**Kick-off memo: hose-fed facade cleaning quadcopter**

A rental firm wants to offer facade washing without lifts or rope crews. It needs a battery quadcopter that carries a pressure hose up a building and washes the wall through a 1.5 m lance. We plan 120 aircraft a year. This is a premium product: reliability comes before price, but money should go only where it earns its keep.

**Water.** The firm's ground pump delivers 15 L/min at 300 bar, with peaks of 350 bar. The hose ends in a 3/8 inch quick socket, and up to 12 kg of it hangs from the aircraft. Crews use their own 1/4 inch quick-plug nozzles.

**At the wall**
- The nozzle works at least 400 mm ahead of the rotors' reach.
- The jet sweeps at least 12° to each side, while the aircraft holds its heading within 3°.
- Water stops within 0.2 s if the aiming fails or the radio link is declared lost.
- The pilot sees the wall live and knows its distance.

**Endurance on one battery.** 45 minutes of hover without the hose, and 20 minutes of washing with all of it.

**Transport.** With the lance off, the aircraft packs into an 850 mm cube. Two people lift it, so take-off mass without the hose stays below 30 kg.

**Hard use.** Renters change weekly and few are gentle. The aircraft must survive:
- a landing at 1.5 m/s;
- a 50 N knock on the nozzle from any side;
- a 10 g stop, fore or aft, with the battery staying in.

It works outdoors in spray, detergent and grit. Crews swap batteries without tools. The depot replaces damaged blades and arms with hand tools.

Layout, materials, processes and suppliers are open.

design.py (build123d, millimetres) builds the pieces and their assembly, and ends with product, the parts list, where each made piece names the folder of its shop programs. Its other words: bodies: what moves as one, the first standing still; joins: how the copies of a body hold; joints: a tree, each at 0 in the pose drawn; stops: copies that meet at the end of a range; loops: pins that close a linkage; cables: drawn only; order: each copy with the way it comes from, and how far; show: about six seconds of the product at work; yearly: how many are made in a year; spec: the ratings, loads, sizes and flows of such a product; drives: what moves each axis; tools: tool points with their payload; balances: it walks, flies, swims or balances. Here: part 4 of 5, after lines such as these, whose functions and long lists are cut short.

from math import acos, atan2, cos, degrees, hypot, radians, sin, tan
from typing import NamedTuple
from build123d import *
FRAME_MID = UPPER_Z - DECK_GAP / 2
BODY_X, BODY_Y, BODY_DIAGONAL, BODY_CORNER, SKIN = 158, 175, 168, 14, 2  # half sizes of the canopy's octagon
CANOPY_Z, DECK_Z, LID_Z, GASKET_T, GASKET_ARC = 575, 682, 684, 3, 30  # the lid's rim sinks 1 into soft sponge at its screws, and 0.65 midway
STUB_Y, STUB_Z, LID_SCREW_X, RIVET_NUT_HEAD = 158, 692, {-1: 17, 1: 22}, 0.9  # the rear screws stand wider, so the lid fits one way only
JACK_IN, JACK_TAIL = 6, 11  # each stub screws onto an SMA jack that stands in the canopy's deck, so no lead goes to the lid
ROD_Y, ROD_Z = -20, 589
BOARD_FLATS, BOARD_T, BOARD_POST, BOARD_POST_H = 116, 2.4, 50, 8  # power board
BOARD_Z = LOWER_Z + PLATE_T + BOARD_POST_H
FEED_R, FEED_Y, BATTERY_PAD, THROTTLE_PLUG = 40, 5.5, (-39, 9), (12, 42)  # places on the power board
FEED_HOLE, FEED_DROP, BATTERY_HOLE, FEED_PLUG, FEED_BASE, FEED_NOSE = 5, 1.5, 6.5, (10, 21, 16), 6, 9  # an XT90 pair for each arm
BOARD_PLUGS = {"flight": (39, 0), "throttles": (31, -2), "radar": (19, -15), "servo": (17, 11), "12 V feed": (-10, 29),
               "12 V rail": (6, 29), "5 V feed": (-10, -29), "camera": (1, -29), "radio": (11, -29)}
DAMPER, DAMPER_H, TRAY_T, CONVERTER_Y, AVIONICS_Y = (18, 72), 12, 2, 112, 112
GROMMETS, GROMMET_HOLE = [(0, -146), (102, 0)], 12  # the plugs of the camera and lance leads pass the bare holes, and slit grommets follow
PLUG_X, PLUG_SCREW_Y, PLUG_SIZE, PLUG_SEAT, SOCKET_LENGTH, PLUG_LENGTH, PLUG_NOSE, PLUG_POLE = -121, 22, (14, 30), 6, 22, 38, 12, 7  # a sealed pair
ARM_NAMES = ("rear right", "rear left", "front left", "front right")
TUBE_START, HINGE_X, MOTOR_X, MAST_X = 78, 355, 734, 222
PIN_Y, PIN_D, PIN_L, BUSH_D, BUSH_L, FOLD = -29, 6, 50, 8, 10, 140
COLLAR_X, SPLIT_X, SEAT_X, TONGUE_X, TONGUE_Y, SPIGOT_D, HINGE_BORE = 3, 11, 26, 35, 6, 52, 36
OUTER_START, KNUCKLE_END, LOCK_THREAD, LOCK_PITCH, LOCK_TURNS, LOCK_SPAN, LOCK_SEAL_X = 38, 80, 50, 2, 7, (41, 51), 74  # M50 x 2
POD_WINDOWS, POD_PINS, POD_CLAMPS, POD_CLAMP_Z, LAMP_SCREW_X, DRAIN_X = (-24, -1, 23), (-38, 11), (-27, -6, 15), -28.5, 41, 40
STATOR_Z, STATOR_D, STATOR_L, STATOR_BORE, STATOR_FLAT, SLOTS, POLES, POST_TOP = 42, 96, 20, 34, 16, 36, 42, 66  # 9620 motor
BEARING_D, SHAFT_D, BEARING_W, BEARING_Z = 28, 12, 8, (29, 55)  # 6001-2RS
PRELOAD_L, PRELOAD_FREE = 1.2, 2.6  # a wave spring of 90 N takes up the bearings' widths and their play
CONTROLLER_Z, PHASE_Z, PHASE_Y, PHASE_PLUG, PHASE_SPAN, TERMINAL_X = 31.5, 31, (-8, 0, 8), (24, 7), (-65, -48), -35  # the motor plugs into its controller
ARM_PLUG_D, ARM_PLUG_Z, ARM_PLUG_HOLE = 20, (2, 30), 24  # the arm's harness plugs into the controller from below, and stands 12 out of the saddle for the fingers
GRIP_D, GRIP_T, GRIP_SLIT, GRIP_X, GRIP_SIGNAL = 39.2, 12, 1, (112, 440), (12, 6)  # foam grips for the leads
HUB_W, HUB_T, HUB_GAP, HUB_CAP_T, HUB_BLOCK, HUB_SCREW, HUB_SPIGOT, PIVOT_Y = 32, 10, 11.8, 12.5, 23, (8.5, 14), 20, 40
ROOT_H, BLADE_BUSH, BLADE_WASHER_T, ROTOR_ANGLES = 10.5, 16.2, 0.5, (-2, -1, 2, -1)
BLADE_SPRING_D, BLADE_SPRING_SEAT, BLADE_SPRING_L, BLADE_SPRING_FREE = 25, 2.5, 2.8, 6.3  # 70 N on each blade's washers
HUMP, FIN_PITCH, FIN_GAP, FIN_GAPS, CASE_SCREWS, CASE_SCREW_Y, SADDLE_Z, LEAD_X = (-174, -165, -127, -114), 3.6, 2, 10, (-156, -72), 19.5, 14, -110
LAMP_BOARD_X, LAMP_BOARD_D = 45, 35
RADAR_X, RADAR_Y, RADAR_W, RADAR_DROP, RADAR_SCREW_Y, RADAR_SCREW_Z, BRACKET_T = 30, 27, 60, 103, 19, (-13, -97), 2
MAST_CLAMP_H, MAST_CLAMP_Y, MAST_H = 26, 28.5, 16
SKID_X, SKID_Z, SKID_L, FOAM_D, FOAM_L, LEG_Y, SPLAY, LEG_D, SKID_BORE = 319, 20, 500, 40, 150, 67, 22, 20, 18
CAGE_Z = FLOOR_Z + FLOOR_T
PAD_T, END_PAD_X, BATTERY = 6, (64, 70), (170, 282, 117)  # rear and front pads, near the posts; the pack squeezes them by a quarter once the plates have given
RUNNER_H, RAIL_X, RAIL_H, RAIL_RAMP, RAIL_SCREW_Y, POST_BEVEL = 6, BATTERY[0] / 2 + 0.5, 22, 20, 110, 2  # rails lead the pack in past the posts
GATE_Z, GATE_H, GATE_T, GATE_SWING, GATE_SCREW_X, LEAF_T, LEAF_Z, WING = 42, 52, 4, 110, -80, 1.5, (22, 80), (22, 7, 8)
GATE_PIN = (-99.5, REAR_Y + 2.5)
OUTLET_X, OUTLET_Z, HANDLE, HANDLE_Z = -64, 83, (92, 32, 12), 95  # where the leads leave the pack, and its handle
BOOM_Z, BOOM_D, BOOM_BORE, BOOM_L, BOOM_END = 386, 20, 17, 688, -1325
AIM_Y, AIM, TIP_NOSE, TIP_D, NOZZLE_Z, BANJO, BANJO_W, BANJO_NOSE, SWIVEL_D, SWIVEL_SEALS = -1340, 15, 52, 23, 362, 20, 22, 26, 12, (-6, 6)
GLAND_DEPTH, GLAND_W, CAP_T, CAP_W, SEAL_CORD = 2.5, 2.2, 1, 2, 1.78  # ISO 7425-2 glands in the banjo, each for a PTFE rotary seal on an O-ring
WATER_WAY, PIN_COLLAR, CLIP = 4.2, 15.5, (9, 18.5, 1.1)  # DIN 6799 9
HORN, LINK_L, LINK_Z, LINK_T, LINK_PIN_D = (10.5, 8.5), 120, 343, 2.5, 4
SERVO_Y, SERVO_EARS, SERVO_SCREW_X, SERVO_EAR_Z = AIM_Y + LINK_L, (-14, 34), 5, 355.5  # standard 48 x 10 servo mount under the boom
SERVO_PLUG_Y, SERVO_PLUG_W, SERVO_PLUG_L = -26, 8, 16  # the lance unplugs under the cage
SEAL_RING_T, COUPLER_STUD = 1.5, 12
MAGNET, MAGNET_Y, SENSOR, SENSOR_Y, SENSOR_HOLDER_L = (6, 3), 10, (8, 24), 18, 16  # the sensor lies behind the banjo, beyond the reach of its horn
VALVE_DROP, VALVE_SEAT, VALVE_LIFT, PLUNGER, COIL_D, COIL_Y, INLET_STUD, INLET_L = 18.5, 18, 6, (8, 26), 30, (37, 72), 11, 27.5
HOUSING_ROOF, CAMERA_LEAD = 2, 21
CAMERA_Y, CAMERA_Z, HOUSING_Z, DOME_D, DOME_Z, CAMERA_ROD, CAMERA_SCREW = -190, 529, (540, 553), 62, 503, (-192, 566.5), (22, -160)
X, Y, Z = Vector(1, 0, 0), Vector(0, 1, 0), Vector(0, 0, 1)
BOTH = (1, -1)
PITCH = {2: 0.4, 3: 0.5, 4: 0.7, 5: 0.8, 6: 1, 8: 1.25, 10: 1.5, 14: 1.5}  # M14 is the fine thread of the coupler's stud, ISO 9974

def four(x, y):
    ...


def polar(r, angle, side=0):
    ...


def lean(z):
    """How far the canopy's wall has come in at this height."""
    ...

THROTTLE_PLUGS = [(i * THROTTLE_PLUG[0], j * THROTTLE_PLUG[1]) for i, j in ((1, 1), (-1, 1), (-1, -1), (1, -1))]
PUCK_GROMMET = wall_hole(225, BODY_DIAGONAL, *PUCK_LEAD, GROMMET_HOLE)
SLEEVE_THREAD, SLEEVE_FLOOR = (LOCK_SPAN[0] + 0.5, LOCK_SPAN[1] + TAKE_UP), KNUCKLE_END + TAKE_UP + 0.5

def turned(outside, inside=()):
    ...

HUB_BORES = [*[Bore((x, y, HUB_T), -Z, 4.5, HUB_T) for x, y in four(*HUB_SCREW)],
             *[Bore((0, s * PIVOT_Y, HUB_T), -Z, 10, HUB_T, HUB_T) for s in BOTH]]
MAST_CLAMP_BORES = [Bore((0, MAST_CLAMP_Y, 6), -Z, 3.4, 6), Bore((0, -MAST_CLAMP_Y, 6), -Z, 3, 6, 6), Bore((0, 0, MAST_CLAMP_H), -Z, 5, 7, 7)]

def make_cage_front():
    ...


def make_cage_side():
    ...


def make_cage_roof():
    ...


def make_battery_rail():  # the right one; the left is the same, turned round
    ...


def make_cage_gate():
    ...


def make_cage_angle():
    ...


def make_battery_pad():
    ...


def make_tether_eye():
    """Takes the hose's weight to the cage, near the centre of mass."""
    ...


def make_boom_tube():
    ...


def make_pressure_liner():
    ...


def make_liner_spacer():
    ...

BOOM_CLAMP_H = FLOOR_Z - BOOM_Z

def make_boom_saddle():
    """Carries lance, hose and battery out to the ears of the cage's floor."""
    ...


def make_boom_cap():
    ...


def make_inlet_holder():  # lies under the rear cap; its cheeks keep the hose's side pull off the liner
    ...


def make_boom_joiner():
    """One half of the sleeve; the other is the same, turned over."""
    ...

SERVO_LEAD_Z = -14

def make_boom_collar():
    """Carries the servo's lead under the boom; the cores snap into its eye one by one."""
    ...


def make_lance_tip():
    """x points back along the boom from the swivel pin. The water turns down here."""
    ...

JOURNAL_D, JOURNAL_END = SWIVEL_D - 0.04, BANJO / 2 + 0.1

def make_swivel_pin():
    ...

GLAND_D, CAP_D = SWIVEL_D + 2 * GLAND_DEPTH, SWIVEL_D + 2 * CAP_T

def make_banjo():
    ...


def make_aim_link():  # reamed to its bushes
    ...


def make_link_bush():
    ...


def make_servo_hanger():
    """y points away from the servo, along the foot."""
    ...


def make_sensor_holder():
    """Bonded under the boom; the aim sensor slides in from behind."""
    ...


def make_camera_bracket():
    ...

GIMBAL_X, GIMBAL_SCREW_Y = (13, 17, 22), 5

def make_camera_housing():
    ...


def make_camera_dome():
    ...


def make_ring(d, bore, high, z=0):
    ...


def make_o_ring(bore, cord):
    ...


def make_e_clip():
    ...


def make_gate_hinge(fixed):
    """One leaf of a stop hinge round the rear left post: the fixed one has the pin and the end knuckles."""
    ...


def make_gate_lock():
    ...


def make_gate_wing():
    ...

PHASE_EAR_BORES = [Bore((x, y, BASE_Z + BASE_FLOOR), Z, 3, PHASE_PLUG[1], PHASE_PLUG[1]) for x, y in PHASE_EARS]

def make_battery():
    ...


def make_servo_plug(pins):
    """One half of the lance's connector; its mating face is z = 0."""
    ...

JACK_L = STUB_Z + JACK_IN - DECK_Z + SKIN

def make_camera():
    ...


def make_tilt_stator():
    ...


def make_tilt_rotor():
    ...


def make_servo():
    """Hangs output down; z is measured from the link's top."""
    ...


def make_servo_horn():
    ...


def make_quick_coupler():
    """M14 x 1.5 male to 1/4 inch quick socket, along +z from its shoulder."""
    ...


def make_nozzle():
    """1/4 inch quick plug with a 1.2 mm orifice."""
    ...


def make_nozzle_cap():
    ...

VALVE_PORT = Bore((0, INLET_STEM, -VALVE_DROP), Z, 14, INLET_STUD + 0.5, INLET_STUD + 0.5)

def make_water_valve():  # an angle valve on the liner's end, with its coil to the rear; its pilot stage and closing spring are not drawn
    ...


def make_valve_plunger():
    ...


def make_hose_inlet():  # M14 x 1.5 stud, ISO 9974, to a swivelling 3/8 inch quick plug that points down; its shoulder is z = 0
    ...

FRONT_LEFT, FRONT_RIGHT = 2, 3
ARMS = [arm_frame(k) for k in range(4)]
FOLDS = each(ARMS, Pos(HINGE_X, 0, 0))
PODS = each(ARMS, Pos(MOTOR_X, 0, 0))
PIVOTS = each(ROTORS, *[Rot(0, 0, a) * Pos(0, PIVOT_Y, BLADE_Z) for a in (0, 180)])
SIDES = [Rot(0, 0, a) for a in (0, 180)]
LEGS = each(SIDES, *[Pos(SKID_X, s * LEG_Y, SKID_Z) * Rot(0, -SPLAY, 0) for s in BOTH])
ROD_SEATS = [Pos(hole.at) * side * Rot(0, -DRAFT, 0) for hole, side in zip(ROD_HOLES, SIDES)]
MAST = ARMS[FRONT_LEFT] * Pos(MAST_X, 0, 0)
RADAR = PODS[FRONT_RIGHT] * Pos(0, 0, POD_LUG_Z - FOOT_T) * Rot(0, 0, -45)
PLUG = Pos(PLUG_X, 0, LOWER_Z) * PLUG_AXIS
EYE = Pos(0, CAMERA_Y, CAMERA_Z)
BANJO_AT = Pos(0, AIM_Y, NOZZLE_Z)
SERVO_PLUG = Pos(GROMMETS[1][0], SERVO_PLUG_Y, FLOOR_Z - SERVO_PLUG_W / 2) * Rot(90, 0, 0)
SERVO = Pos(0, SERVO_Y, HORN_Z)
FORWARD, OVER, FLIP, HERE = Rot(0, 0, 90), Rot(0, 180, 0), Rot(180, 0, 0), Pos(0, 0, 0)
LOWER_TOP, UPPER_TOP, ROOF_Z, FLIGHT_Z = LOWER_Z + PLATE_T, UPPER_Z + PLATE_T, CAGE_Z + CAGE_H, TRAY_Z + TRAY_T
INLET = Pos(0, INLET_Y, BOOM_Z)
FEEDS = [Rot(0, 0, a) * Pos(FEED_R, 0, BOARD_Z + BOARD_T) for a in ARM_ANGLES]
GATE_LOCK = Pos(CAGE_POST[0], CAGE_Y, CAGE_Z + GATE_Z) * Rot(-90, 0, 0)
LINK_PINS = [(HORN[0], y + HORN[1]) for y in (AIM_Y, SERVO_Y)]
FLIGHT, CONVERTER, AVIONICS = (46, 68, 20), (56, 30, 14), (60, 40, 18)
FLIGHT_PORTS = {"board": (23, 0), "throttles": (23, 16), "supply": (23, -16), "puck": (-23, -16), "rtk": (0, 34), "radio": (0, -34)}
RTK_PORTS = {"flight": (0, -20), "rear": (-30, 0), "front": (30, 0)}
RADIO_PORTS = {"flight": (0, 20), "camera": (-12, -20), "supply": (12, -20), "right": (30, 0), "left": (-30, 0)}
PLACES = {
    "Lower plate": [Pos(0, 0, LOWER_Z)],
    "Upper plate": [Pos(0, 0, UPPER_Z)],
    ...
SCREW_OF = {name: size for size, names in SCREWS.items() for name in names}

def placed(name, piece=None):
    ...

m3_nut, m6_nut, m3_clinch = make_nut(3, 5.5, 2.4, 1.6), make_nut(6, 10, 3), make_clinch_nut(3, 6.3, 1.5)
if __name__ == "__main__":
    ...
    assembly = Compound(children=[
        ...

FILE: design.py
        *placed("Cage front", make_cage_front()),  # Cage front
        *placed("Cage front screw"),  # Cage front screw
        *placed("Cage side", make_cage_side()),  # Cage side
        *placed("Cage side screw"),  # Cage side screw
        *placed("Cage roof", make_cage_roof()),  # Cage roof
        *placed("Cage roof screw"),  # Cage roof screw
        *placed("Cage angle", make_cage_angle()),  # Cage angle
        *placed("Cage angle nut", m3_clinch),  # Cage angle nut
        *placed("Cage angle screw"),  # Cage angle screw
        *placed("Cage gate", make_cage_gate()),  # Cage gate
        *placed("Gate nut", m3_clinch),  # Gate nut
        *placed("Gate screw"),  # Gate screw
        *placed("Gate hinge", make_gate_hinge(True)),  # Gate hinge
        *placed("Gate leaf", make_gate_hinge(False)),  # Gate leaf
        *placed("Gate hinge screw"),  # Gate hinge screw
        *placed("Gate lock", make_gate_lock()),  # Gate lock
        *placed("Gate wing", make_gate_wing()),  # Gate wing
        *placed("Battery rail", make_battery_rail()),  # Battery rail
        *placed("Rail screw"),  # Rail screw
        *placed("Battery pad", make_battery_pad()),  # Battery pad
        *placed("Battery", make_battery()),  # Battery
        *placed("Tether eye", make_tether_eye()),  # Tether eye
        *placed("Tether screw"),  # Tether screw
        *placed("Boom saddle", make_boom_saddle()),  # Boom saddle
        *placed("Boom saddle screw"),  # Boom saddle screw
        *placed("Boom cap", make_boom_cap()),  # Boom cap
        *placed("Boom cap screw"),  # Boom cap screw
        *placed("Inlet holder", make_inlet_holder()),  # Inlet holder
        *placed("Inlet holder screw"),  # Inlet holder screw
        *placed("Boom tube", make_boom_tube()),  # Boom tube
        *placed("Boom joiner", make_boom_joiner()),  # Boom joiner
        *placed("Joiner screw"),  # Joiner screw
        *placed("Boom collar", make_boom_collar()),  # Boom collar
        *placed("Pressure liner", make_pressure_liner()),  # Pressure liner
        *placed("Liner spacer", make_liner_spacer()),  # Liner spacer
        *placed("Water valve", make_water_valve()),  # Water valve
        *placed("Valve plunger", make_valve_plunger()),  # Valve plunger
        *placed("Hose inlet", make_hose_inlet()),  # Hose inlet
        *placed("Lance tip", make_lance_tip()),  # Lance tip
        *placed("Swivel pin", make_swivel_pin()),  # Swivel pin
        *placed("Swivel seal", make_ring(CAP_D, JOURNAL_D, CAP_W, -CAP_W / 2)),  # Swivel seal
        *placed("Seal O-ring", make_o_ring(CAP_D, SEAL_CORD)),  # Seal O-ring
        *placed("Swivel clip", make_e_clip()),  # Swivel clip
        *placed("Servo hanger", make_servo_hanger()),  # Servo hanger
        *placed("Sensor holder", make_sensor_holder()),  # Sensor holder
        *placed("Aim sensor", turned([(SENSOR[0], 0), SENSOR])),  # Aim sensor
        *placed("Aim magnet", turned([(MAGNET[0], 0), MAGNET])),  # Aim magnet
        *placed("Servo", make_servo()),  # Servo
        *placed("Servo screw"),  # Servo screw
        *placed("Servo horn", make_servo_horn()),  # Servo horn
        *placed("Banjo", make_banjo()),  # Banjo
        *placed("Servo socket", make_servo_plug(False)),  # Servo socket
        *placed("Servo plug", make_servo_plug(True)),  # Servo plug
        *placed("Coupler seal", make_ring(18, 14.2, SEAL_RING_T)),  # Coupler seal
        *placed("Quick coupler", make_quick_coupler()),  # Quick coupler
        *placed("Nozzle", make_nozzle()),  # Nozzle
        *placed("Nozzle cap", make_nozzle_cap()),  # Nozzle cap
        *placed("Aim link", make_aim_link()),  # Aim link
        *placed("Link bush", make_link_bush()),  # Link bush
        *placed("Link screw"),  # Link screw
        *placed("Camera nut", m3_clinch),  # Camera nut
        *placed("Camera bracket", make_camera_bracket()),  # Camera bracket
        *placed("Camera bracket screw"),  # Camera bracket screw
        *placed("Camera housing", make_camera_housing()),  # Camera housing
        *placed("Camera rod", make_ring(7, 4, 30)),  # Camera rod
        *placed("Camera rod screw"),  # Camera rod screw
        *placed("Tilt stator", make_tilt_stator()),  # Tilt stator
        *placed("Tilt screw"),  # Tilt screw
        *placed("Tilt rotor", make_tilt_rotor()),  # Tilt rotor
        *placed("Camera", make_camera()),  # Camera
        *placed("Camera dome", make_camera_dome()),  # Camera dome
        *placed("Dome screw"),  # Dome screw
        *placed("Camera face screw"),  # Camera face screw
    ])


# ================================================================ the product
def made(material, finish, **more):
    return {"material": material, "finish": finish, **more}


def unit(name, grams, finish="black plastic", **more):
    return {"bought": name, "grams": grams, "finish": finish, **more}


def thread(d, start, end, male=False, pitch=None):
    return {"male": male, "d": d, "pitch": pitch or PITCH[d], "from": list(start), "to": list(end)}


def tapped(*bores):
    return [thread(b.d, b.at, Vector(b.at) + b.along * b.thread) for b in bores if b.thread]


ALU, HARD_ALU, SHEET, BLACK, CARBON, NYLON = "aluminium 6061-T6", "aluminium 7075-T6", "aluminium 5052-H32", "#1c1c1e anodised aluminium", "#2c2c2e anodised aluminium", "#202022 plastic"
SLATE, WHITE, STEEL = "#414143 anodised aluminium", "#e6e6e6 plastic", "stainless steel"
MADE = {
    **{name: made(ALU, BLACK) for name in ("Root clamp", "Frame post", "Hinge socket", "Pod housing", "Motor base", "Motor bell", "Hub cap", "Controller case", "Fin cover",
                                           "Leg socket", "Leg clamp", "Cage post", "Cage angle", "Tether eye", "Boom cap", "Boom joiner", "Inlet holder")},
    **{name: made(ALU, CARBON) for name in ("Lower plate", "Upper plate", "Avionics tray", "Cage floor", "Cage roof", "Cage side")},
    **{name: made(HARD_ALU, CARBON) for name in ("Inner tube", "Outer tube", "Boom tube", "Leg", "Skid")},
    **{name: made(ALU, SLATE) for name in ("Cage front", "Cage gate")},
    **{name: made(ALU, "aluminium") for name in ("Inner spacer", "Bell spacer")},
    **{name: made("PA12", NYLON) for name in ("Plug holder", "Controller saddle", "Accessory bracket", "Skid tee", "Boom collar", "Servo hanger", "Camera housing", "Liner spacer",
                                              "Controller strap", "Lead guide", "Battery rail", "Sensor holder")},
    **{name: made("stainless steel 316", STEEL) for name in ("Pressure liner", "Swivel pin")},
    **{name: made("stainless steel 303", STEEL) for name in ("Motor shaft", "Shaft washer", "Blade bush")},
    **{name: made("PA6-GF30", "#3c3c3e plastic") for name in ("Blade CCW", "Blade CW")},
    "Canopy": made("ASA", WHITE), "Canopy lid": made("ASA", WHITE), "Arm collar": made("rubber EPDM", "#202022 rubber"), "Camera bracket": made("PA12", "#555557 plastic"),
    "Lamp lens": made("PC", "clear"), "Camera dome": made("resin", "clear"),
    "Lid gasket": made("foam", "#e6e6e6 plastic"), "Battery pad": made("foam", "black rubber"), "Cable clamp": made("foam", "black rubber"),
    "Skid sleeve": made("foam", "#38383a rubber"),
    "Power board": made("FR4", "green"), "Lamp board": made("FR4", "white"),
    "Hinge knuckle": made(ALU, BLACK, threads=[thread(LOCK_THREAD, X * LOCK_SPAN[0], X * LOCK_SPAN[1], True, LOCK_PITCH)]),
    "Lock sleeve": made("PBT-GF30", NYLON, threads=[thread(LOCK_THREAD, X * SLEEVE_THREAD[0], X * SLEEVE_THREAD[1], False, LOCK_PITCH)]),
    "Hinge bush": made("phosphor bronze", "bronze"),
    "Propeller hub": made(HARD_ALU, BLACK, threads=tapped(*HUB_BORES)),
    "Mast clamp": made(ALU, BLACK, threads=tapped(*MAST_CLAMP_BORES)),
    "Mast": made(ALU, BLACK, threads=[thread(5, (0, 0, 0), Z * MAST_H)]),
    "Radar bracket": made(SHEET, CARBON), "Boom saddle": made(HARD_ALU, BLACK), "Lance tip": made("stainless steel 316", "#2c2c2e paint"),
    "Banjo": made("brass C360", "nickel"), "Aim link": made("stainless steel 304", STEEL), "Link bush": made("phosphor bronze", "bronze"),
}
SERVO_NAME = "waterproof low-profile brushless servo 12 V 3.5 A, 3.5 N m, steel gears 300:1, output clutch that slips at 2.2 N m, lead passed through to an outside position sensor"
VALVE_NAME = "normally closed pilot solenoid valve, stainless, 8 mm compression outlet, 350 bar, 15 L/min, 12 V 10 W, shuts in 60 ms"
TILT_NAME = "gimbal motor 2008 with built-in driver and encoder, PWM input, 12 V 2 W"
HINGE_NAME, LOCK_NAME = f"stainless stop hinge 58 mm, opens {GATE_SWING} degrees", "stainless quarter-turn wing fastener with a spring detent, M3 stud"
MOTOR_NAME = "frameless brushless outrunner motor 9620, 36 slots, 42 magnets, 100 rpm/V, 52 V 4.5 kW"
PUCK_NAME, NOZZLE_NAME = "GNSS and compass puck, CAN, 5 V", "1/4 inch quick-plug fan nozzle, 25 degrees, 350 bar"
BOUGHT = {
    **{name: {"bought": size, "finish": "blackened steel" if name.startswith(("Cage", "Radar", "Pod clamp", "Accessory", "Strap", "Rail", "Gate", "Phase")) else STEEL} for name, size in SCREW_OF.items()},
    **{name: {"bought": "ISO10511 M3", "finish": STEEL} for name in ("Radar bracket nut", "Tee nut")},
    **{name: {"bought": "ISO4035 M6", "finish": STEEL} for name in ("Stub antenna nut", "Rod antenna nut")},
    **{name: {"bought": "BEARING 6001"} for name in ("Bearing outer ring", "Bearing inner ring")},
    **{name: {"bought": "CLINCH M3"} for name in ("Camera nut", "Radar nut", "Cage angle nut", "Gate nut")},
    "Lid washer": {"bought": "NYLON M3"}, "Post washer": unit("nylon washer 3.2 x 7 x 1.5", 0.1, "white plastic"),
    **{name: unit(f"PTFE washer {BLADE_BUSH} x 28 x {BLADE_WASHER_T}", 0.5, material="PTFE") for name in ("Lower blade washer", "Upper blade washer")},
    "Blade spring": unit(f"stainless crest-to-crest wave spring for a {BLADE_SPRING_D} mm bore, free length {BLADE_SPRING_FREE}, 70 N at {BLADE_SPRING_L}", 1, STEEL, material="stainless spring steel"),
    "Bearing spring": unit(f"stainless wave spring for a {BEARING_D} mm bearing bore, free length {PRELOAD_FREE}, 90 N at {PRELOAD_L}", 0.5, STEEL, material="stainless spring steel"),
    "Drag washer": unit("rubber washer 9 x 16 x 2, 80 Shore", 0.3, "black rubber", material="rubber NBR"),
    "Hinge washer": unit("stainless support washer DIN 988 6 x 12 x 2", 1.3, STEEL, material="stainless steel"),
    "Coupler seal": unit("copper sealing ring DIN 7603 A 14 x 18 x 1.5", 1.3, "copper", material="copper"),
    "Hinge nut": {"bought": "ISO7040 M5", "finish": STEEL}, "Swivel clip": {"bought": f"DIN6799 {CLIP[0]}", "finish": STEEL},
    "Sleeve seal": {"bought": "ORING 44x1.5", "material": "rubber NBR"},
    "Swivel seal": unit(f"filled PTFE rotary seal ring for a {SWIVEL_D} mm shaft, {CAP_T} x {CAP_W}, 350 bar", 0.1, material="PTFE", flexible=True),  # folded into its gland, then sized
    "Seal O-ring": unit(f"O-ring {CAP_D} x {SEAL_CORD}, 70 Shore, round the seal ring", 0.1, "black rubber", material="rubber EPDM"),
    "Hinge pin": unit("shoulder screw ISO 7379 6 x 50, M5, class 12.9, zinc-flake coated", 15, "zinc steel", material="alloy steel",
                      threads=[thread(5, Z * -PIN_L, Z * (-PIN_L - 9.5), True)]),
    "Rivet nut": unit("aluminium blind rivet nut M3", 0.4, "aluminium", material="aluminium", threads=[thread(3, Z * -3, Z * -8)]),
    "Lid spacer": unit("nylon spacer 3.2 x 7 x 7", 0.3, "white plastic"), "Lid screw": {"bought": SCREW_OF["Lid screw"], "finish": "white paint"},
    "Lead bush": unit("slit silicone cable bush 4 x 3 for a 6 mm hole", 0.1, "black rubber", material="silicone"),
    "Mast stud": {"bought": "ROD M5x30", "finish": STEEL},
    "Board standoff": unit("aluminium hex standoff M3 x 8", 0.4, "aluminium", material="aluminium", threads=[thread(3, (0, 0, 0), Z * BOARD_POST_H)]),
    "Camera rod": unit("aluminium round standoff M4 x 30", 3, BLACK, threads=[thread(4, (0, 0, 0), Z * 30)]),
    "Gate hinge": unit(HINGE_NAME, 17, STEEL, material="stainless steel"), "Gate leaf": unit(HINGE_NAME, 18, STEEL, material="stainless steel"),
    "Gate lock": unit(LOCK_NAME, 2.5, STEEL, material="stainless steel", threads=[thread(3, (0, 0, 0), Z * -8, True)]), "Gate wing": unit(LOCK_NAME, 8, STEEL, material="stainless steel"),
    "Grommet": unit("slit rubber grommet 5 x 12 x 2", 0.7, "black rubber", material="rubber EPDM"),
    "Damper": unit("silicone bobbin damper 10 x 12, M3", 2, "blue rubber", threads=[thread(3, (0, 0, 0), Z * 5), thread(3, Z * DAMPER_H, Z * (DAMPER_H - 5))]),
    "Stator": unit(MOTOR_NAME, 430, "copper"), "Magnet ring": unit(MOTOR_NAME, 190, "steel"),
    "Controller board": unit("potted FOC motor controller board, 14S 120 A, opto-isolated PWM input, 12 V lamp output", 85, "green plastic"),
    "Flight controller": unit("flight controller with IMU and barometer, 5 V 3 W, eight PWM outputs, two CAN ports", 110),
    "RTK receiver": unit("two-antenna RTK receiver, 5 V 2 W", 60), "Radio": unit("control and video radio, 12 V 6 W", 75),
    "Converter 12 V": unit("potted DC-DC converter 60 V to two 12 V outputs, 2 A and 5 A, each with its own current limit", 70),
    "Converter 5 V": unit("potted DC-DC converter 60 V to 5 V 3 A", 45),
    "Battery": unit("lithium battery pack 14S 51.8 V 41 Ah with protection board, fuse and thermistor", 7500, "#262628 plastic"),
    "Power socket": unit("sealed anti-spark connector, shrouded pins, 180 A, 400 A for 10 s", 30, "#d88a2c plastic"),
    "Battery plug": unit("sealed anti-spark connector, latching socket half with a side outlet, 180 A, 400 A for 10 s", 36, "#d88a2c plastic"),
    "Feed connector": unit("keyed connector XT90, socket half for boards, 90 A", 6, "yellow plastic"), "Feed plug": unit("keyed connector XT90, plug half, 90 A", 7, "yellow plastic"),
    "Arm plug": unit("sealed keyed round plug with a thumb latch, two 90 A contacts and four signal contacts", 13),
    "Phase plug": unit("sealed keyed three-pole motor plug, flanged, with two M3 brass inserts, 120 A", 9, threads=tapped(*PHASE_EAR_BORES)),
    "Servo socket": unit("sealed five-pole keyed socket, 5 A", 4), "Servo plug": unit("sealed five-pole keyed plug, 5 A", 4),
    "Stub antenna": unit("helical RTK antenna, screw-on SMA plug", 25, threads=[thread(6, (0, 0, 0), Z * (JACK_IN + 1))]),
    "Antenna jack": unit("long-thread SMA bulkhead jack on a coaxial pigtail", 4, "brass", material="brass", threads=[thread(6, (0, 0, 0), Z * JACK_L, True)]),
    "Rod antenna": unit("2.4 GHz elbow rod antenna, SMA bulkhead", 16, threads=[thread(6, X * -23, X * -30, True)]),
    "Compass puck": unit(PUCK_NAME, 42, threads=[thread(5, (0, 0, 0), Z * 10)]), "Puck radome": unit(PUCK_NAME, 8, "#e6e6e6 plastic"),
    "Radar": unit("millimetre-wave ranging radar, 12 V 2 W, CAN with its own terminator", 70, "#38383a plastic"),
    "Camera": unit("ball camera module 1080p, 12 V 2 W", 28, "#b4b4b4 plastic"),
    "Tilt stator": unit(TILT_NAME, 8, threads=[thread(2, (GIMBAL_X[2], s * GIMBAL_SCREW_Y, 0), (GIMBAL_X[2] - 4, s * GIMBAL_SCREW_Y, 0)) for s in BOTH]),
    "Tilt rotor": unit(TILT_NAME, 6),
    "Aim sensor": unit("sealed two-axis Hall position sensor, 8 mm barrel, 12 V, 0.5 to 4.5 V output", 8),
    "Aim magnet": unit("epoxy-coated neodymium disc magnet 6 x 3", 0.6),
    "Servo": unit(SERVO_NAME, 58), "Servo horn": unit(SERVO_NAME, 4, threads=[thread(3, (*HORN, 0), (*HORN, 4.5))]),
    "Quick coupler": unit("brass quick coupler 1/4 inch, M14 x 1.5, 350 bar", 75, "brass", material="brass", threads=[thread(14, (0, 0, 0), Z * -COUPLER_STUD, True)]),
    "Nozzle": unit(NOZZLE_NAME, 18, STEEL, material="stainless steel"), "Nozzle cap": unit(NOZZLE_NAME, 4, "#10dcb0 plastic"),
    "Water valve": unit(VALVE_NAME, 215, STEEL, material="stainless steel", threads=tapped(VALVE_PORT)), "Valve plunger": unit(VALVE_NAME, 10, STEEL, material="stainless steel"),
    "Hose inlet": unit("stainless 3/8 inch swivel quick plug, M14 x 1.5 stud with a captive seal, 350 bar", 38, STEEL, material="stainless steel",
                       threads=[thread(14, (0, 0, 0), Z * INLET_STUD, True)]),
}


def copies(name, k=None, of=4):
    """Names of all copies of a piece, or of those on the k-th arm or leg."""
    names = [f"{name}-{n + 1}" for n in range(len(PLACES[name]))]
    return names if k is None else names[k * len(names) // of:(k + 1) * len(names) // of]


def place_of(copy):
    name, _, n = copy.rpartition("-")
    return PLACES[name][int(n) - 1]


def on_arm(k, *names):
    return [copy for name in names for copy in copies(name, k)]


def blades(k):
    return copies("Blade CW" if k % 2 else "Blade CCW", k // 2, 2)


def point(frame, x=0, y=0, z=0):
    return [round(v, 3) for v in (frame * Pos(x, y, z)).position]


def way(frame, v):
    return [round(c, 5) for c in ((frame * Pos(v)).position - frame.position).normalized()]


def pairs(first, second, kind):
    a, b = (copies(x) if isinstance(x, str) else x for x in (first, second))
    n = max(len(a), len(b))
    return [[a[i * len(a) // n], b[i * len(b) // n], kind] for i in range(n)]


BODIES, JOINTS, STOPS, DRIVES = {"frame": copies("Lower plate")}, [], [], []
BLADE_FOLD = round(90 + degrees(acos(HUB_W / 2 / hypot(PIVOT_Y - HUB_BLOCK, HUB_W / 2)) - atan2(HUB_W / 2, PIVOT_Y - HUB_BLOCK)), 1)
for k, side in enumerate(ARM_NAMES):
    arm, sleeve, rotor = (f"{side} {what}" for what in ("arm", "sleeve", "rotor"))
    BODIES[arm] = on_arm(k, "Hinge knuckle", "Hinge bush", "Drag washer", "Knuckle screw", "Sleeve seal", "Outer tube", "Pod housing", "Pod clamp screw", "Pod pin screw", "Lamp screw",
                         "Lamp lens", "Lamp board", "Accessory bracket", "Accessory screw", "Controller saddle", "Controller strap", "Strap screw", "Controller board", "Controller case",
                         "Fin cover", "Case screw", "Arm plug", "Phase plug", "Phase plug screw", "Motor base", "Motor screw", "Stator", "Bearing outer ring", "Bearing spring")
    BODIES[arm] += [copies(name, k)[1] for name in ("Cable clamp", "Lead guide")]
    BODIES[sleeve] = on_arm(k, "Lock sleeve")
    BODIES[rotor] = on_arm(k, "Bearing inner ring", "Inner spacer", "Bell spacer", "Motor bell", "Magnet ring", "Motor shaft", "Shaft washer", "Shaft screw",
                           "Propeller hub", "Hub screw", "Hub cap", "Blade bolt", "Blade bush", "Blade spring", "Lower blade washer", "Upper blade washer")
    JOINTS += [
        {"name": f"{side} fold", "type": "hinge", "on": "frame", "moves": arm, "at": point(FOLDS[k], y=PIN_Y), "axis": way(FOLDS[k], -Z), "range": [0, FOLD],
         "after": {f"{side} lock": 360 * LOCK_TURNS, f"{side} blade 1": 90, f"{side} blade 2": -90}, "holds_by": on_arm(k, "Lock sleeve", "Hinge socket")},  # the sleeve holds it open; folded, the drag washers do
        {"name": f"{side} lock", "type": "screw", "on": arm, "moves": sleeve, "at": point(FOLDS[k], LOCK_SPAN[0]), "axis": way(FOLDS[k], X), "pitch": LOCK_PITCH,
         "range": [0, 360 * LOCK_TURNS], "comes_out": True},
        {"name": rotor, "type": "hinge", "on": arm, "moves": rotor, "at": point(PODS[k], z=STATOR_Z), "axis": way(PODS[k], Z * (-1) ** k)}]
    for n, (copy, washer) in enumerate(zip(blades(k), on_arm(k, "Upper blade washer"))):
        name = f"{side} blade {n + 1}"
        BODIES[name] = [copy]
        JOINTS.append({"name": name, "type": "hinge", "on": rotor, "moves": name, "at": point(PIVOTS[2 * k + n]), "axis": way(PODS[k], Z),
                       "range": [-BLADE_FOLD, BLADE_FOLD], "holds_by": [washer, copy]})
    STOPS += [{"joint": f"{side} fold", "at": at, "between": on_arm(k, "Hinge knuckle", "Hinge socket")} for at in (0, FOLD)]
    # 0.095 N m an ampere. A rotor takes 2.8 N m to hover, 4.3 with 12 kg of hose and 7.6 for 163 N; it reaches 4,500 rpm only without its blades
    DRIVES.append({"joint": rotor, "by": on_arm(k, "Stator", "Magnet ring"), "rated": 5, "peak": 10, "speed": 4500 * 6})
BODIES["front right arm"] += [c for name in ("Radar bracket", "Radar bracket screw", "Radar bracket nut", "Radar", "Radar nut", "Radar screw") for c in copies(name)] + ["Lead bush-1"]
BODIES |= {"camera": ["Tilt rotor-1", "Camera-1"], "servo horn": ["Servo horn-1", "Link bush-2", "Link screw-2"], "aim link": ["Aim link-1"],
           "nozzle": ["Banjo-1", "Aim magnet-1", *copies("Swivel seal"), *copies("Seal O-ring"), "Coupler seal-1", "Quick coupler-1", "Nozzle-1", "Nozzle cap-1", "Link bush-1", "Link screw-1"],
           "gate": ["Cage gate-1", "Gate leaf-1", *copies("Gate nut"), *copies("Gate screw"), *copies("Battery pad")[:2]], "gate wing": ["Gate wing-1"], "plunger": ["Valve plunger-1"]}
JOINTS += [
    {"name": "camera tilt", "type": "hinge", "on": "frame", "moves": "camera", "at": point(EYE, GIMBAL_X[1]), "axis": [1, 0, 0], "range": [0, 90]},
    {"name": "nozzle aim", "type": "hinge", "on": "frame", "moves": "servo horn", "at": point(SERVO, z=8), "axis": [0, 0, 1], "range": [-AIM, AIM]},
    {"name": "link pin", "type": "hinge", "on": "servo horn", "moves": "aim link", "at": [*LINK_PINS[1], LINK_Z + LINK_T / 2], "axis": [0, 0, 1]},
    {"name": "nozzle swivel", "type": "hinge", "on": "frame", "moves": "nozzle", "at": point(BANJO_AT), "axis": [0, 0, 1]},
    {"name": "water valve", "type": "slide", "on": "frame", "moves": "plunger", "at": point(INLET, y=VALVE_SEAT + PLUNGER[1] / 2), "axis": [0, 1, 0], "range": [0, VALVE_LIFT]},
    {"name": "gate lock", "type": "hinge", "on": "frame", "moves": "gate wing", "at": point(GATE_LOCK, z=GATE_T + 2), "axis": [0, 1, 0], "range": [0, 90], "holds_by": ["Gate lock-1", "Gate wing-1"]},
    {"name": "gate", "type": "hinge", "on": "frame", "moves": "gate", "at": [*GATE_PIN, CAGE_Z + sum(LEAF_Z) / 2], "axis": [0, 0, 1], "range": [0, GATE_SWING],
     "after": {"gate lock": 90}, "holds_by": ["Gate wing-1", "Cage gate-1"]}]
STOPS += [{"joint": "gate", "at": 0, "between": ["Cage gate-1", "Cage post-1"]}, *[{"joint": "water valve", "at": at, "between": ["Valve plunger-1", "Water valve-1"]} for at in (0, VALVE_LIFT)]]
# Water flows only while the valve's coil is powered, through the servo's own fuse and plug. The flight controller also drops it when the aim sensor
# is 3 degrees off the command for 20 ms. With the nozzle stuck in mid-sweep the jet is gone in 0.1 s, and the rotors stop the turn within 6 degrees.
SWEEP_HZ = 2
DRIVES += [{"joint": "camera tilt", "by": ["Tilt stator-1", "Tilt rotor-1"], "rated": 0.01, "peak": 0.03, "speed": 90},
           {"joint": "nozzle aim", "by": ["Servo-1", "Servo horn-1"], "rated": 1.2, "peak": 2.2, "speed": 300},
           {"joint": "water valve", "by": ["Water valve-1", "Valve plunger-1"], "rated": 10, "peak": 15, "speed": 100}]

JOINS = [
    # clinch nuts, rivet nuts and bushes
    *pairs("Gate nut", "Cage gate", "press"), *pairs("Camera nut", "Lower plate", "press"), *pairs("Radar nut", "Radar bracket", "press"),
    *pairs("Cage angle nut", "Cage front", "press"), *pairs("Rivet nut", "Canopy", "crimp"), *pairs("Hinge bush", "Hinge knuckle", "press"),
    *pairs("Lead bush", ["Pod housing-4", "Cage floor-1"], "press"), *pairs("Cable clamp", [copy for k in range(4) for copy in on_arm(k, "Inner tube", "Outer tube")], "press"),
    # double-sided tape and self-adhesive parts
    *pairs("Converter 12 V", "Lower plate", "glue"), *pairs("Converter 5 V", "Lower plate", "glue"), *pairs("Flight controller", "Avionics tray", "glue"),
    *pairs("RTK receiver", "Upper plate", "glue"), *pairs("Radio", "Upper plate", "glue"), *pairs("Servo socket", "Cage floor", "glue"), *pairs("Lid gasket", "Canopy", "glue"),
    *pairs("Battery pad", ["Cage gate-1", "Cage front-1"], "glue"),
    # silicone or contact adhesive
    *[[washer, min(copies("Frame post"), key=lambda post: (place_of(post).position - place_of(washer).position).length), "glue"] for washer in copies("Post washer")],
    *pairs("Camera dome", "Camera housing", "glue"),
    *pairs("Arm collar", "Inner tube", "glue"), *pairs("Skid sleeve", "Skid", "glue"), *pairs("Lamp board", "Lamp lens", "glue"),
    *pairs("Lid spacer", "Canopy lid", "glue"), *pairs("Drag washer", "Hinge knuckle", "glue"),
    *pairs("Lead guide", [copy for k in range(4) for copy in on_arm(k, "Hinge socket", "Hinge knuckle")], "glue"),
    # epoxy, potting and retaining compound
    *pairs("Inner tube", "Hinge socket", "glue"), *pairs("Outer tube", "Hinge knuckle", "glue"), *pairs("Power socket", "Plug holder", "glue"),
    *pairs("Controller board", "Controller case", "glue"), *pairs("Fin cover", "Controller case", "glue"),
    *pairs("Stator", "Motor base", "glue"), *pairs("Magnet ring", "Motor bell", "glue"), *pairs("Motor shaft", "Motor bell", "glue"),
    *pairs(copies("Bearing outer ring")[1::2], "Motor base", "glue"),  # the upper bearing locates the rotor; the lower one slides on its spring
    *pairs("Skid", "Skid tee", "glue"), *pairs("Camera", "Tilt rotor", "glue"), *pairs("Liner spacer", "Pressure liner", "glue"),
    *pairs("Boom collar", ["Boom tube-2", "Boom tube-1"], "glue"), *pairs("Servo hanger", ["Boom tube-1"], "glue"),
    *pairs("Sensor holder", ["Boom tube-1"], "glue"), *pairs("Aim sensor", "Sensor holder", "glue"), *pairs("Aim magnet", "Banjo", "glue"), *pairs("Lance tip", ["Boom tube-1"], "glue"),
    # slit and split clamps
    *pairs("Root clamp", "Inner tube", "clamp"), *pairs("Pod housing", "Outer tube", "clamp"),
    *pairs("Controller saddle", "Outer tube", "clamp"), *pairs("Controller strap", "Outer tube", "clamp"),
    *pairs("Leg socket", "Leg", "clamp"), *pairs("Leg clamp", "Leg", "clamp"), *pairs("Skid tee", "Leg", "clamp"),
    *pairs("Mast clamp", copies("Inner tube", FRONT_LEFT), "clamp"), *pairs("Boom saddle", ["Boom tube-2"], "clamp"), *pairs("Boom cap", ["Boom tube-2"], "clamp"),
    *pairs("Boom joiner", ["Boom tube-1"], "clamp"), *pairs("Boom joiner", ["Boom tube-2"], "clamp"),
    # TIG-welded water path, and the nozzle's cap as it is sold
    *pairs("Pressure liner", "Lance tip", "weld"), *pairs("Swivel pin", "Lance tip", "weld"), *pairs("Nozzle cap", "Nozzle", "press"),
    *pairs("Water valve", "Pressure liner", "crimp"),  # a nut draws a ferrule onto the tube, and can be undone
    *pairs("Nozzle", "Quick coupler", "press"),  # the coupler's balls catch the plug on an O-ring, and its sleeve frees it
    # plugs: their sprung contacts grip, and they part by hand
    *pairs("Battery plug", "Power socket", "snap"), *pairs("Servo plug", "Servo socket", "press"), *pairs("Feed plug", "Feed connector", "press"),
    *pairs("Arm plug", "Controller board", "snap"), *pairs("Phase plug", "Controller board", "press"), *pairs("Feed connector", "Power board", "solder"),
]


def put(what, source=None, travel=30, frame=HERE):
    """Steps that bring these copies in from one side; screws, nuts and rings come along their own axis."""
    names = copies(what) if isinstance(what, str) and what in PLACES else [what] if isinstance(what, str) else what
    ways = {}
    for name in names:
        ways.setdefault(tuple(way(place_of(name), Z) if source is None else way(frame, source)), []).append(name)
    return [{"put": group, "from": list(v), "travel": travel} for v, group in ways.items()]


def start(copy):
    return [{"put": [copy]}]


def group(name, steps, source, travel, frame=HERE):
    return [{"group": name, "steps": steps}, *put(f"@{name}", source, travel, frame)]

def arm_steps(k):
    def fit(name, source=None, travel=30):
        return put(copies(name, k), source, travel, ARMS[k])

    def first(name):
        return start(copies(name, k)[0])

    side, bearings = ARM_NAMES[k], list(zip(copies("Bearing outer ring", k), copies("Bearing inner ring", k)))
    bell = first("Motor bell") + fit("Motor shaft", Z, 55) + fit("Magnet ring", -Z) + fit("Bell spacer", -Z, 45)
    controller = first("Controller case") + fit("Controller board", -Z) + fit("Fin cover", Z) + fit("Controller saddle", -Z) + fit("Case screw")
    # motor and controller are plugged together on the bench, take the harness's plug above the tube's hole, and go down as one; they lift off the same way
    drive = (first("Motor base") + put(list(bearings[1]), -Z, 45, ARMS[k]) + fit("Inner spacer", -Z, 40) + put(list(bearings[0]), -Z, 20, ARMS[k]) + fit("Phase plug", Z, 20)
             + fit("Phase plug screw", travel=15) + fit("Stator", Z, 45) + group(f"{side} bell", bell, Z, 55, ARMS[k]) + fit("Shaft washer", -Z) + fit("Shaft screw")
             + group(f"{side} controller", controller, -X, 25, ARMS[k]) + fit("Arm plug", -Z, 25))
    lamp = first("Lamp lens") + fit("Lamp board", -X)
    (lower, upper), (root, grip), (inner_guide, outer_guide) = (copies(name, k) for name in ("Hinge bush", "Cable clamp", "Lead guide"))
    outer = (first("Hinge knuckle") + put(lower, -Z, 20, ARMS[k]) + put(upper, Z, 20, ARMS[k]) + fit("Drag washer", travel=15) + put(outer_guide, -X, 25, ARMS[k])
             + fit("Sleeve seal", X, 15) + fit("Outer tube", X, 50) + fit("Knuckle screw", travel=10))
    # the plugged harness is drawn through the pinned arm, and its two grips are clipped on and pushed in from the open ends
    steps = (first("Inner tube") + fit("Arm collar", -X, 150) + fit("Hinge socket", X, 65) + fit("Socket screw") + put(inner_guide, X, 40, ARMS[k])
             + group(f"{side} outer arm", outer, X, 40, ARMS[k]) + fit("Hinge pin", Z, 70) + fit("Hinge washer", travel=15) + fit("Hinge nut") + fit("Lock sleeve", X, 400)
             + put(root, -X, 55, ARMS[k]) + put(grip, X, 340, ARMS[k])
             + fit("Pod housing", X, 90) + fit("Pod pin screw") + fit("Pod clamp screw") + fit("Bearing spring", Z, 10) + group(f"{side} drive", drive, Z, 30, ARMS[k]) + fit("Motor screw")
             + fit("Controller strap", -Z, 45) + fit("Strap screw") + group(f"{side} lamp", lamp, X, 20, ARMS[k]) + fit("Lamp screw") + fit("Accessory bracket", -Z) + fit("Accessory screw"))
    return group(f"{side} arm", steps, X, 110, ARMS[k])


def propeller_steps(k):
    steps = [(copies("Propeller hub", k), 15), (copies("Hub screw", k), 30), (copies("Blade bush", k), 20), (copies("Lower blade washer", k), 20), (blades(k), 40),
             (copies("Upper blade washer", k), 10), (copies("Blade spring", k), 10), (copies("Hub cap", k), 10), (copies("Blade bolt", k), 40)]
    return [step for names, travel in steps for step in put(names, Z, travel, ARMS[k])]


def gear_steps(n):
    legs, side = (2 * n, 2 * n + 1), SIDES[n]
    steps = start(copies("Skid")[n])
    for k, end in zip(legs, (Y, -Y)):
        steps += (put(copies("Skid tee", k), end, 215, side) + put(copies("Leg", k), Z, 45, LEGS[k]) + put(copies("Tee screw", k)) + put(copies("Tee nut", k))
                  + put(copies("Leg clamp", k), Z, 185, LEGS[k]) + put(copies("Clamp pin screw", k)) + put(copies("Clamp pinch screw", k)))
    for copy, end in zip(copies("Skid sleeve", n, 2), (-Y, Y)):
        steps += put(copy, end, FOAM_L + 10, side)
    return group(("right", "left")[n] + " landing gear", steps, -Z, 50, LEGS[2 * n])


UPPER_DECK = start("Upper plate-1") + put("Damper") + put("Damper screw") + put("RTK receiver", Z) + put("Radio", Z)
CANOPY = (start("Canopy-1") + put("Rivet nut") + put("Antenna jack", -Z, 25) + put("Stub antenna nut", travel=20) + put("Lid gasket", Z) + put("Rod antenna-1", X, 30, ROD_SEATS[0]) + put("Rod antenna-2", X, 30, ROD_SEATS[1])
          + put("Rod antenna nut", travel=10)
          + put("Grommet-3", -X - Y, 10))
LID = start("Canopy lid-1") + put("Lid spacer", -Z, 10)
CAMERA = (start("Camera housing-1") + put(["Tilt stator-1", "Tilt rotor-1"], -Z, 40) + put("Tilt screw", travel=8) + put("Camera", -Z, 50) + put("Camera dome", -Z, 55) + put("Dome screw", travel=10)
          + put("Grommet-4", Z, 10) + put("Camera rod", Z))
CAGE = (start("Cage floor-1") + put("Lead bush-2") + put("Servo socket", -Z) + put("Boom saddle", -Z) + put("Boom saddle screw") + put("Tether eye", -Z) + put("Tether screw")
        + put("Cage post", Z) + put("Cage floor screw") + put("Battery rail", Z) + put("Rail screw")
        + put("Cage side") + put("Cage side screw") + group("cage front", start("Cage front-1") + put("Cage angle nut") + put(copies("Battery pad")[2:], Y), -Y, 20)
        + put("Cage front screw") + put("Cage angle", -Y) + put("Cage angle screw")
        + put("Cage roof", Z) + put("Cage roof screw"))
GATE = start("Cage gate-1") + put("Gate nut", travel=10) + put(copies("Battery pad")[:2], -Y) + put(["Gate hinge-1", "Gate leaf-1"], Y) + put("Gate screw")
WATER_PATH = start("Lance tip-1") + put("Swivel pin", -Z) + put("Pressure liner", Y)
SEALED_BANJO = start("Banjo-1") + put("Aim magnet", travel=10) + put("Seal O-ring-2", Z) + put("Swivel seal-2", Z) + put("Seal O-ring-1", -Z) + put("Swivel seal-1", -Z)
LANCE = ([{"group": "water path", "steps": WATER_PATH}, {"put": ["@water path"]}] + put("Liner spacer-3", Y, 950) + put("Boom tube-1", Y, 1400) + put("Liner spacer-2", Y, 500)
         + put("Boom collar-2", Y, 1080) + put("Boom tube-2", Y, 720) + put("Liner spacer-1", Y, 40) + put("Boom collar-1", Y, 470)
         + put(["Water valve-1", "Valve plunger-1"], Y) + put("Hose inlet", -Z) + put("Boom joiner") + put("Joiner screw") + put("Servo hanger", -Z) + put("Sensor holder", -Z) + put("Aim sensor") + put(["Servo-1", "Servo horn-1"], -Z) + put("Servo screw")
         + group("banjo", SEALED_BANJO, -Z, 30) + put("Swivel clip", -X, 20) + put("Aim link", -Z) + put("Link bush") + put("Link screw")
         + put("Coupler seal", -Y, 40) + put("Quick coupler", -Y, 40) + put(["Nozzle-1", "Nozzle cap-1"], -Y, 35))
ORDER = [
    *start("Lower plate-1"), *put("Camera nut"), *put(copies("Grommet")[:2], Z, 10), *put("Leg socket", -Z), *put("Leg socket screw"), *put("Plug holder", -Z), *put("Holder screw"),
    *put("Power socket", -Z, 30, PLUG), *put("Root clamp", Z), *put("Lower clamp screw"), *put("Frame post", Z), *put("Lower post screw"), *put("Post washer", travel=10), *put("Board standoff"),
    *put("Standoff screw"), *group("power board", start("Power board-1") + put("Feed connector", Z, 10), Z, 60), *put("Board screw"), *put("Converter 12 V", Z, 65), *put("Converter 5 V", Z, 65),
    *group("upper deck", UPPER_DECK, Z, 20), *put("Upper clamp screw"), *put("Upper post screw"), *group("canopy", CANOPY, Z, 240), *put("Canopy screw"),
    *[step for k in range(4) for step in arm_steps(k)], *put("Arm bolt"), *put("Root pinch screw", travel=50),
    # through the hatch: first the arms' and antennas' plugs, then the tray over them; the lid carries no lead, and the stubs go on after it
    *put("Feed plug", travel=100), *group("tray", start("Avionics tray-1") + put("Flight controller", Z), Z, 45), *put("Tray screw"),
    *group("lid", LID, Z, 20), *put("Lid washer"), *put("Lid screw"), *put("Stub antenna", travel=15),
    *put("Camera bracket", -Z), *put("Camera bracket screw"), *put("Camera face screw", travel=10), *group("camera", CAMERA, -Y, 60), *put("Camera rod screw"),
    *gear_steps(0), *gear_steps(1), *put("Socket pin screw"), *put("Socket pinch screw"), *group("cage", CAGE, -Z, 140), *put("Cage hanger screw"),
    *group("lance", LANCE, -Z, 50), *put("Boom cap", -Z), *put("Boom cap screw", travel=40), *put("Inlet holder", -Z, 50), *put("Inlet holder screw", travel=45),
    *put("Servo plug", travel=10),
    *put("Mast clamp"), *put("Mast clamp screw"), *put("Mast stud"), *put("Mast"), *put(["Compass puck-1", "Puck radome-1"]),
    *put("Lead bush-1", -Z, 12, ARMS[FRONT_RIGHT]), *group("radar bracket", start("Radar bracket-1") + put("Radar nut", travel=10), -Z, 30, RADAR),
    *put("Radar bracket nut", Y, 20, ARMS[FRONT_RIGHT]), *put("Radar bracket screw"), *put("Radar", X, 30, RADAR), *put("Radar screw"),
    *[step for k in range(4) for step in propeller_steps(k)],
    *put("Battery", Y, 300), *group("gate", GATE, Y, 20), *put("Gate hinge screw"), *put(["Gate lock-1", "Gate wing-1"], Y, 15), *put("Battery plug", -Z, 16, PLUG),
]

# ================================================================ wiring
def lead(d, finish, *corners):
    """A cable along a line of corners, each rounded to a little over three diameters. A name among them says which body carries those after it."""
    body, line = "frame", []
    for corner in corners:
        body = corner if isinstance(corner, str) else body
        line += [] if isinstance(corner, str) else [(body, Vector(corner))]
    ways = [(b[1] - a[1]).normalized() for a, b in zip(line, line[1:])]
    through, radius = [(*line[0], ways[0])], 3.2 * d
    for (body, at), before, after in zip(line[1:], ways, ways[1:]):
        half = radians(before.get_angle(after)) / 2
        if half < 0.02:
            through.append((body, at, after))
        else:
            middle = [(body, at + (after - before).normalized() * radius * (1 / cos(half) - 1), (before + after).normalized())] * (half > 0.45)
            through += [(body, at - before * radius * tan(half), before), *middle, (body, at + after * radius * tan(half), after)]
    through.append((*line[-1], ways[-1]))
    return {"d": d, "finish": finish, "through": [[body, [round(v, 2) for v in at], [round(v, 4) for v in heading]] for body, at, heading in through]}


def cores(d, colours, *corners):
    """Up to five cores side by side: four round one."""
    sides = [*[Vector(i, j, i * j) / 2 ** 0.5 for i, j in four(1, 1)], Vector()]
    return [lead(d, colour, *[Vector(corner) + side * d for corner in corners]) for side, colour in zip(sides, colours)]


RED, DARK, SIGNAL, COAX = "red rubber", "black rubber", "#55555a rubber", "#9a6a48 plastic"
BOARD_TOP, SOCKET_TOP = BOARD_Z + BOARD_T, BOARD_Z + BOARD_T + 7
CONVERTER_Z, AVIONICS_Z, FLIGHT_PORT_Z = LOWER_TOP + CONVERTER[2] / 2, UPPER_TOP + AVIONICS[2] / 2, FLIGHT_Z + FLIGHT[2] / 2
UNDER_CAP = BOOM_Z - BOOM_CLAMP_H - 1.5
# In the inner tube the leads are set into a coil, which gives 110 mm where the fold draws 90 at most, and takes it back as the arm opens.
# One more turn in the outer tube lets the controller's plug come out of its hole. A braided sleeve covers the leads across the fold
COIL_R, COIL_STEP, FOLD_COIL, PLUG_COIL = 18, 15, (152, 12), (490, 5)  # where each starts, and its quarter turns


def rising(xy, z, start=SOCKET_TOP):
    return [(*xy, start), (*xy, z)]


def coil(arm, start, quarters, phase):
    return [point(arm, start + n * COIL_STEP, *polar(COIL_R * (0.8 if n in (0, quarters - 1) else 1), phase + 90 * n)) for n in range(quarters)]


def along_arm(k, y, z, phase):
    """Through the first grip, the coil, the fold and the second grip."""
    arm, fold = ARMS[k], polar(4.5, phase - 45)
    return [point(arm, GRIP_X[0] - 4, y, z), point(arm, GRIP_X[0] + GRIP_T + 8, y, z), *coil(arm, *FOLD_COIL, phase), point(FOLDS[k], -14, *fold), point(FOLDS[k], SPLIT_X - 3, *fold),
            f"{ARM_NAMES[k]} arm", point(FOLDS[k], OUTER_START, *fold), point(arm, GRIP_X[1] - 12, y, z), point(arm, GRIP_X[1] + GRIP_T + 10, y, z)]


def signal_lead(k, plug, side):
    return [*rising(plug, FRAME_MID + 6), point(ARMS[k], TUBE_START - 6, side * GRIP_SIGNAL[0], GRIP_SIGNAL[1]), *along_arm(k, side * GRIP_SIGNAL[0], GRIP_SIGNAL[1], 180 - 90 * side)]


def arm_leads(k):
    pod, arm, side, plug = PODS[k], f"{ARM_NAMES[k]} arm", (-1) ** k, ARM_PLUG_Z[0]
    feeds = [lead(5, colour, *[point(FEEDS[k], x, s * FEED_Y, FEED_BASE + FEED_PLUG[2] + z) for x, z in ((0, 0), (0, 17), (23, 17))], point(ARMS[k], TUBE_START + 14, s * FEED_Y),
                  *along_arm(k, s * FEED_Y, 0, 90 - 90 * s), *coil(ARMS[k], *PLUG_COIL, 90 - 90 * s), point(pod, LEAD_X - 42, s * 4.5, plug - 16.2), point(pod, LEAD_X, s * 4.5, plug - 16.2), point(pod, LEAD_X, s * 4.5, plug))
             for s, colour in zip(BOTH, (RED, DARK))]
    throttle = lead(3, DARK, *signal_lead(k, THROTTLE_PLUGS[k], side), *coil(ARMS[k], *PLUG_COIL, 180 - 90 * side), point(pod, LEAD_X - 42, 0, plug - 10), point(pod, LEAD_X - 6, 0, plug - 10), point(pod, LEAD_X - 6, 0, plug))
    phases = [lead(4, DARK, arm, point(pod, PHASE_SPAN[1], y, PHASE_Z), point(pod, TERMINAL_X, y, PHASE_Z)) for y in PHASE_Y]
    lamp = lead(2.5, DARK, arm, point(pod, LEAD_X + 6, 0, plug), point(pod, LEAD_X + 6, 0, plug - 10), point(pod, -60, 0, -12), point(pod, 0, 0, 10), point(pod, 25), point(pod, LAMP_BOARD_X))
    return [*feeds, throttle, *phases, lamp]


def battery_leads(s, colour):
    x, y, z, hood = OUTLET_X + 7 * s, -PLUG_POLE * s, CAGE_Z + RUNNER_H + OUTLET_Z, point(PLUG, 13, -PLUG_POLE * s, -34)
    return [lead(8, colour, (x, BATTERY[1] / 2 + 5, z), (x, 174, z), (x, 174, z + 58), (x, 90, hood[2]), (x, y, hood[2]), hood, point(PLUG, PLUG_SIZE[0] / 2, y, -34)),
            lead(8, colour, point(PLUG, 0, y, -PLUG_SEAT), point(PLUG, 0, y, 43), *rising((BATTERY_PAD[0], -s * BATTERY_PAD[1]), FRAME_MID + 9, BOARD_TOP)[::-1])]


def converter_lead(plug):
    (x, y), end = BOARD_PLUGS[plug], CONVERTER_Y - CONVERTER[1] / 2 - 2
    s = y / abs(y)
    return lead(3, DARK, *rising((x, y), FRAME_MID + 12), (x * 0.7, s * 58, FRAME_MID + 12), (x, s * (end - 15), CONVERTER_Z), (x, s * end, CONVERTER_Z))


def port(ports, name, y, z, out=2):
    u, v = ports[name]
    return (u + out * u / abs(u), y + v, z) if abs(u) > 20 else (u, y + v + out * v / abs(v), z)


def flight(name, out=2):
    return port(FLIGHT_PORTS, name, 0, FLIGHT_PORT_Z, out)


def rtk(name, out=2):
    return port(RTK_PORTS, name, AVIONICS_Y, AVIONICS_Z, out)


def radio(name, out=2):
    return port(RADIO_PORTS, name, -AVIONICS_Y, AVIONICS_Z, out)


def to_camera(x):
    return [(x, GROMMETS[0][1], FRAME_MID - 4), (x, GROMMETS[0][1], 565), (x, CAMERA_Y + CAMERA_LEAD, 562), (x, CAMERA_Y + CAMERA_LEAD, 541)]


# Rails:
#   52 V  battery (14S, 41 Ah, fused) -> latching anti-spark plug of 180 A (400 A for 10 s), which is the isolator -> 6 AWG -> power board, laid out for 210 A without a time limit,
#         with five 0.5 milliohm shunts of 3 W (0.9 W each at 210 A). 50 A hovering, 90 A with 12 kg of hose, and 210 A at 650 N of thrust, where the flight controller limits it;
#         all four drives at their peak would take 310 A, which plug, leads and board bear for 10 s
#   12 V  2 A, first output of the converter on fuse F1: radio 0.5 A; behind fuse F4, camera and its tilt motor 0.4 A and radar 0.2 A
#   12 V  5 A, its second output, on fuse F3: the lance alone, 3.5 A for a stalled servo and 0.8 A for the valve, so a fault on the lance leaves the radio alive
#    5 V  3 A, converter on fuse F2: flight controller, and from it the RTK receiver and the puck
#   No plug on the board fits a socket of another voltage: XT90 for the arms, JST VH 2 for the converters' 52 V, VH 4 for their 12 V, VH 5 for the lance, PH for the throttles, XH for the rest
# Drivers and inputs:
#   rotors        a 120 A field-oriented controller in each pod, each commanded by a PWM pair of its own through 220 ohms, which no other device shares;
#                 two 10 AWG leads (78 A at the drive's peak) with a keyed plug at each end; three phase leads on a keyed plug that is screwed to the motor; no encoder or brake
#   tip lamps     12 V output of the pod's controller, through the same plug
#   nozzle servo  its own driver and potentiometer; 12 V, PWM, position and ground by four cores under the boom, which unplug under the cage.
#                 The position is the aim sensor's, whose three cores pass through the servo
#   water valve   12 V from that same plug; its return, the plug's fifth pole, is switched by Q1 on the power board, which is off unless the flight controller drives it.
#                 Q2, in series with Q1, belongs to a separate timer: it opens when the aim sensor, beyond 5 degrees, covers less than 2 in 0.1 s
#   camera tilt   driver and encoder in its stator; 12 V, PWM and ground by three cores from the power board. The camera's video and supply go by the radio
#   radar, puck   each alone on one of the flight controller's two CAN ports, with 120 ohms at both ends. Two stub antennas go to the RTK receiver, two rods to the radio
#   sealing       the boards are coated, and the grommets are filled with silicone
#   stop          the disarm command comes by radio. Disarming, a heading error of 5 degrees, a nozzle that is off its command or loss of the link shuts the valve, and so does
#                 a blown F3 or a parted lance plug; the ground pump then runs on its unloader. Without the link the aircraft hovers for 30 s, then lands straight down
CABLES = [
    *battery_leads(1, RED), *battery_leads(-1, DARK), *[cable for k in range(4) for cable in arm_leads(k)],
    *[converter_lead(plug) for plug in ("12 V feed", "12 V rail", "5 V feed")],
    lead(3, DARK, (10, -95, CONVERTER_Z), (10, -80, CONVERTER_Z), (14, -52, 626), (46, -16, 626), flight("supply", 23), flight("supply")),
    lead(4, DARK, *rising(BOARD_PLUGS["flight"], 612), (54, 0, 628), flight("board", 31), flight("board")),
    lead(3, DARK, *rising(BOARD_PLUGS["throttles"], 612), (48, 16, 628), flight("throttles", 25), flight("throttles")),
    lead(3, DARK, *rising(BOARD_PLUGS["radio"], 627), (12, -152, 627), radio("supply", 20), radio("supply")),
    lead(3, DARK, flight("rtk"), flight("rtk", 18), rtk("flight", 18), rtk("flight")),
    lead(3, DARK, flight("radio"), flight("radio", 18), radio("flight", 18), radio("flight")),
    # antennas
    lead(2.5, COAX, rtk("rear"), rtk("rear", 30), (-60, 140, AVIONICS_Z), (-30, STUB_Y, 652), (0, STUB_Y, 652), (0, STUB_Y, DECK_Z - SKIN - JACK_TAIL)),
    lead(2.5, COAX, rtk("front"), rtk("front", 22), (52, 60, 672), (52, -110, 672), (24, -STUB_Y, 656), (0, -STUB_Y, 656), (0, -STUB_Y, DECK_Z - SKIN - JACK_TAIL)),
    *[lead(2.5, COAX, radio(name), radio(name, 25), (s * 80, ROD_Y, 643), (s * 118, ROD_Y, 643), (s * 118, ROD_Y, ROD_Z), (s * (BODY_X - 7 - lean(ROD_Z)), ROD_Y, ROD_Z))
      for s, name in zip(BOTH, ("right", "left"))],
    # puck, radar, camera and servo
    lead(3, DARK, point(MAST, -30, -13, 55), point(MAST, -35, -13, 55), Vector(PUCK_GROMMET.at) - PUCK_GROMMET.along * 7, Vector(PUCK_GROMMET.at) + PUCK_GROMMET.along * 80, flight("puck", 22), flight("puck")),
    lead(3, DARK, *signal_lead(FRONT_RIGHT, BOARD_PLUGS["radar"], 1), point(PODS[FRONT_RIGHT], LEAD_X, 11, -6), point(PODS[FRONT_RIGHT], DRAIN_X, 0, -5),
         point(PODS[FRONT_RIGHT], DRAIN_X, 0, -32), point(RADAR, RADAR_X + 6.5, RADAR_Y, -4), point(RADAR, RADAR_X + 6.5, RADAR_Y, -15)),
    lead(2, DARK, radio("camera"), radio("camera", 16), (-12, -148, 625), *to_camera(-1.3), (-22, CAMERA_Y + 14, CAMERA_Z), (-24, CAMERA_Y, CAMERA_Z), "camera", point(EYE, -GIMBAL_X[0])),
    *cores(0.9, (RED, SIGNAL, DARK), *rising(BOARD_PLUGS["camera"], FRAME_MID - 4), *to_camera(1.1), point(EYE, 19.5, 19), point(EYE, 19.5, 10)),
    *cores(1.3, (RED, SIGNAL, SIGNAL, DARK, DARK), *rising(BOARD_PLUGS["servo"], 620), (*GROMMETS[1], 620), point(SERVO_PLUG, z=SERVO_PLUG_Y), point(SERVO_PLUG, z=-SERVO_PLUG_L)),
    *cores(1.3, (RED, SIGNAL, SIGNAL, DARK), point(SERVO_PLUG, z=SERVO_PLUG_L), point(SERVO_PLUG, z=SERVO_PLUG_L + 9), (24, -44, BOOM_Z + 4), (14, -46, UNDER_CAP), (0, -55, UNDER_CAP), (0, -82, UNDER_CAP),
          (0, -160, BOOM_Z + SERVO_LEAD_Z), (0, SERVO_Y + SERVO_EARS[1] - 4, BOOM_Z + SERVO_LEAD_Z)),
    *cores(1.3, (RED, SIGNAL, DARK), (0, SERVO_Y + SERVO_EARS[0] + 4, BOOM_Z + SERVO_LEAD_Z), (0, AIM_Y + 74, BOOM_Z + SERVO_LEAD_Z), (0, AIM_Y + 54, NOZZLE_Z),
          (0, AIM_Y + SENSOR_Y + SENSOR[1], NOZZLE_Z)),
    *cores(1.3, (RED, DARK), point(SERVO_PLUG, z=SERVO_PLUG_L), point(SERVO_PLUG, z=SERVO_PLUG_L + 6), (40, -46, BOOM_Z - 2), point(INLET, 34, sum(COIL_Y) / 2, -2),
           point(INLET, COIL_D / 2 - 1, sum(COIL_Y) / 2)),
]

ROTOR_JOINTS = [f"{side} rotor" for side in ARM_NAMES]
STROKE, SWEEP = 0.5 / SWEEP_HZ, [AIM * share for share in (0.25, -0.75, *[1, -1] * 4, 0.75, -0.25, 0)]


def rotors(seconds):
    return dict.fromkeys(ROTOR_JOINTS, round(720 * seconds))
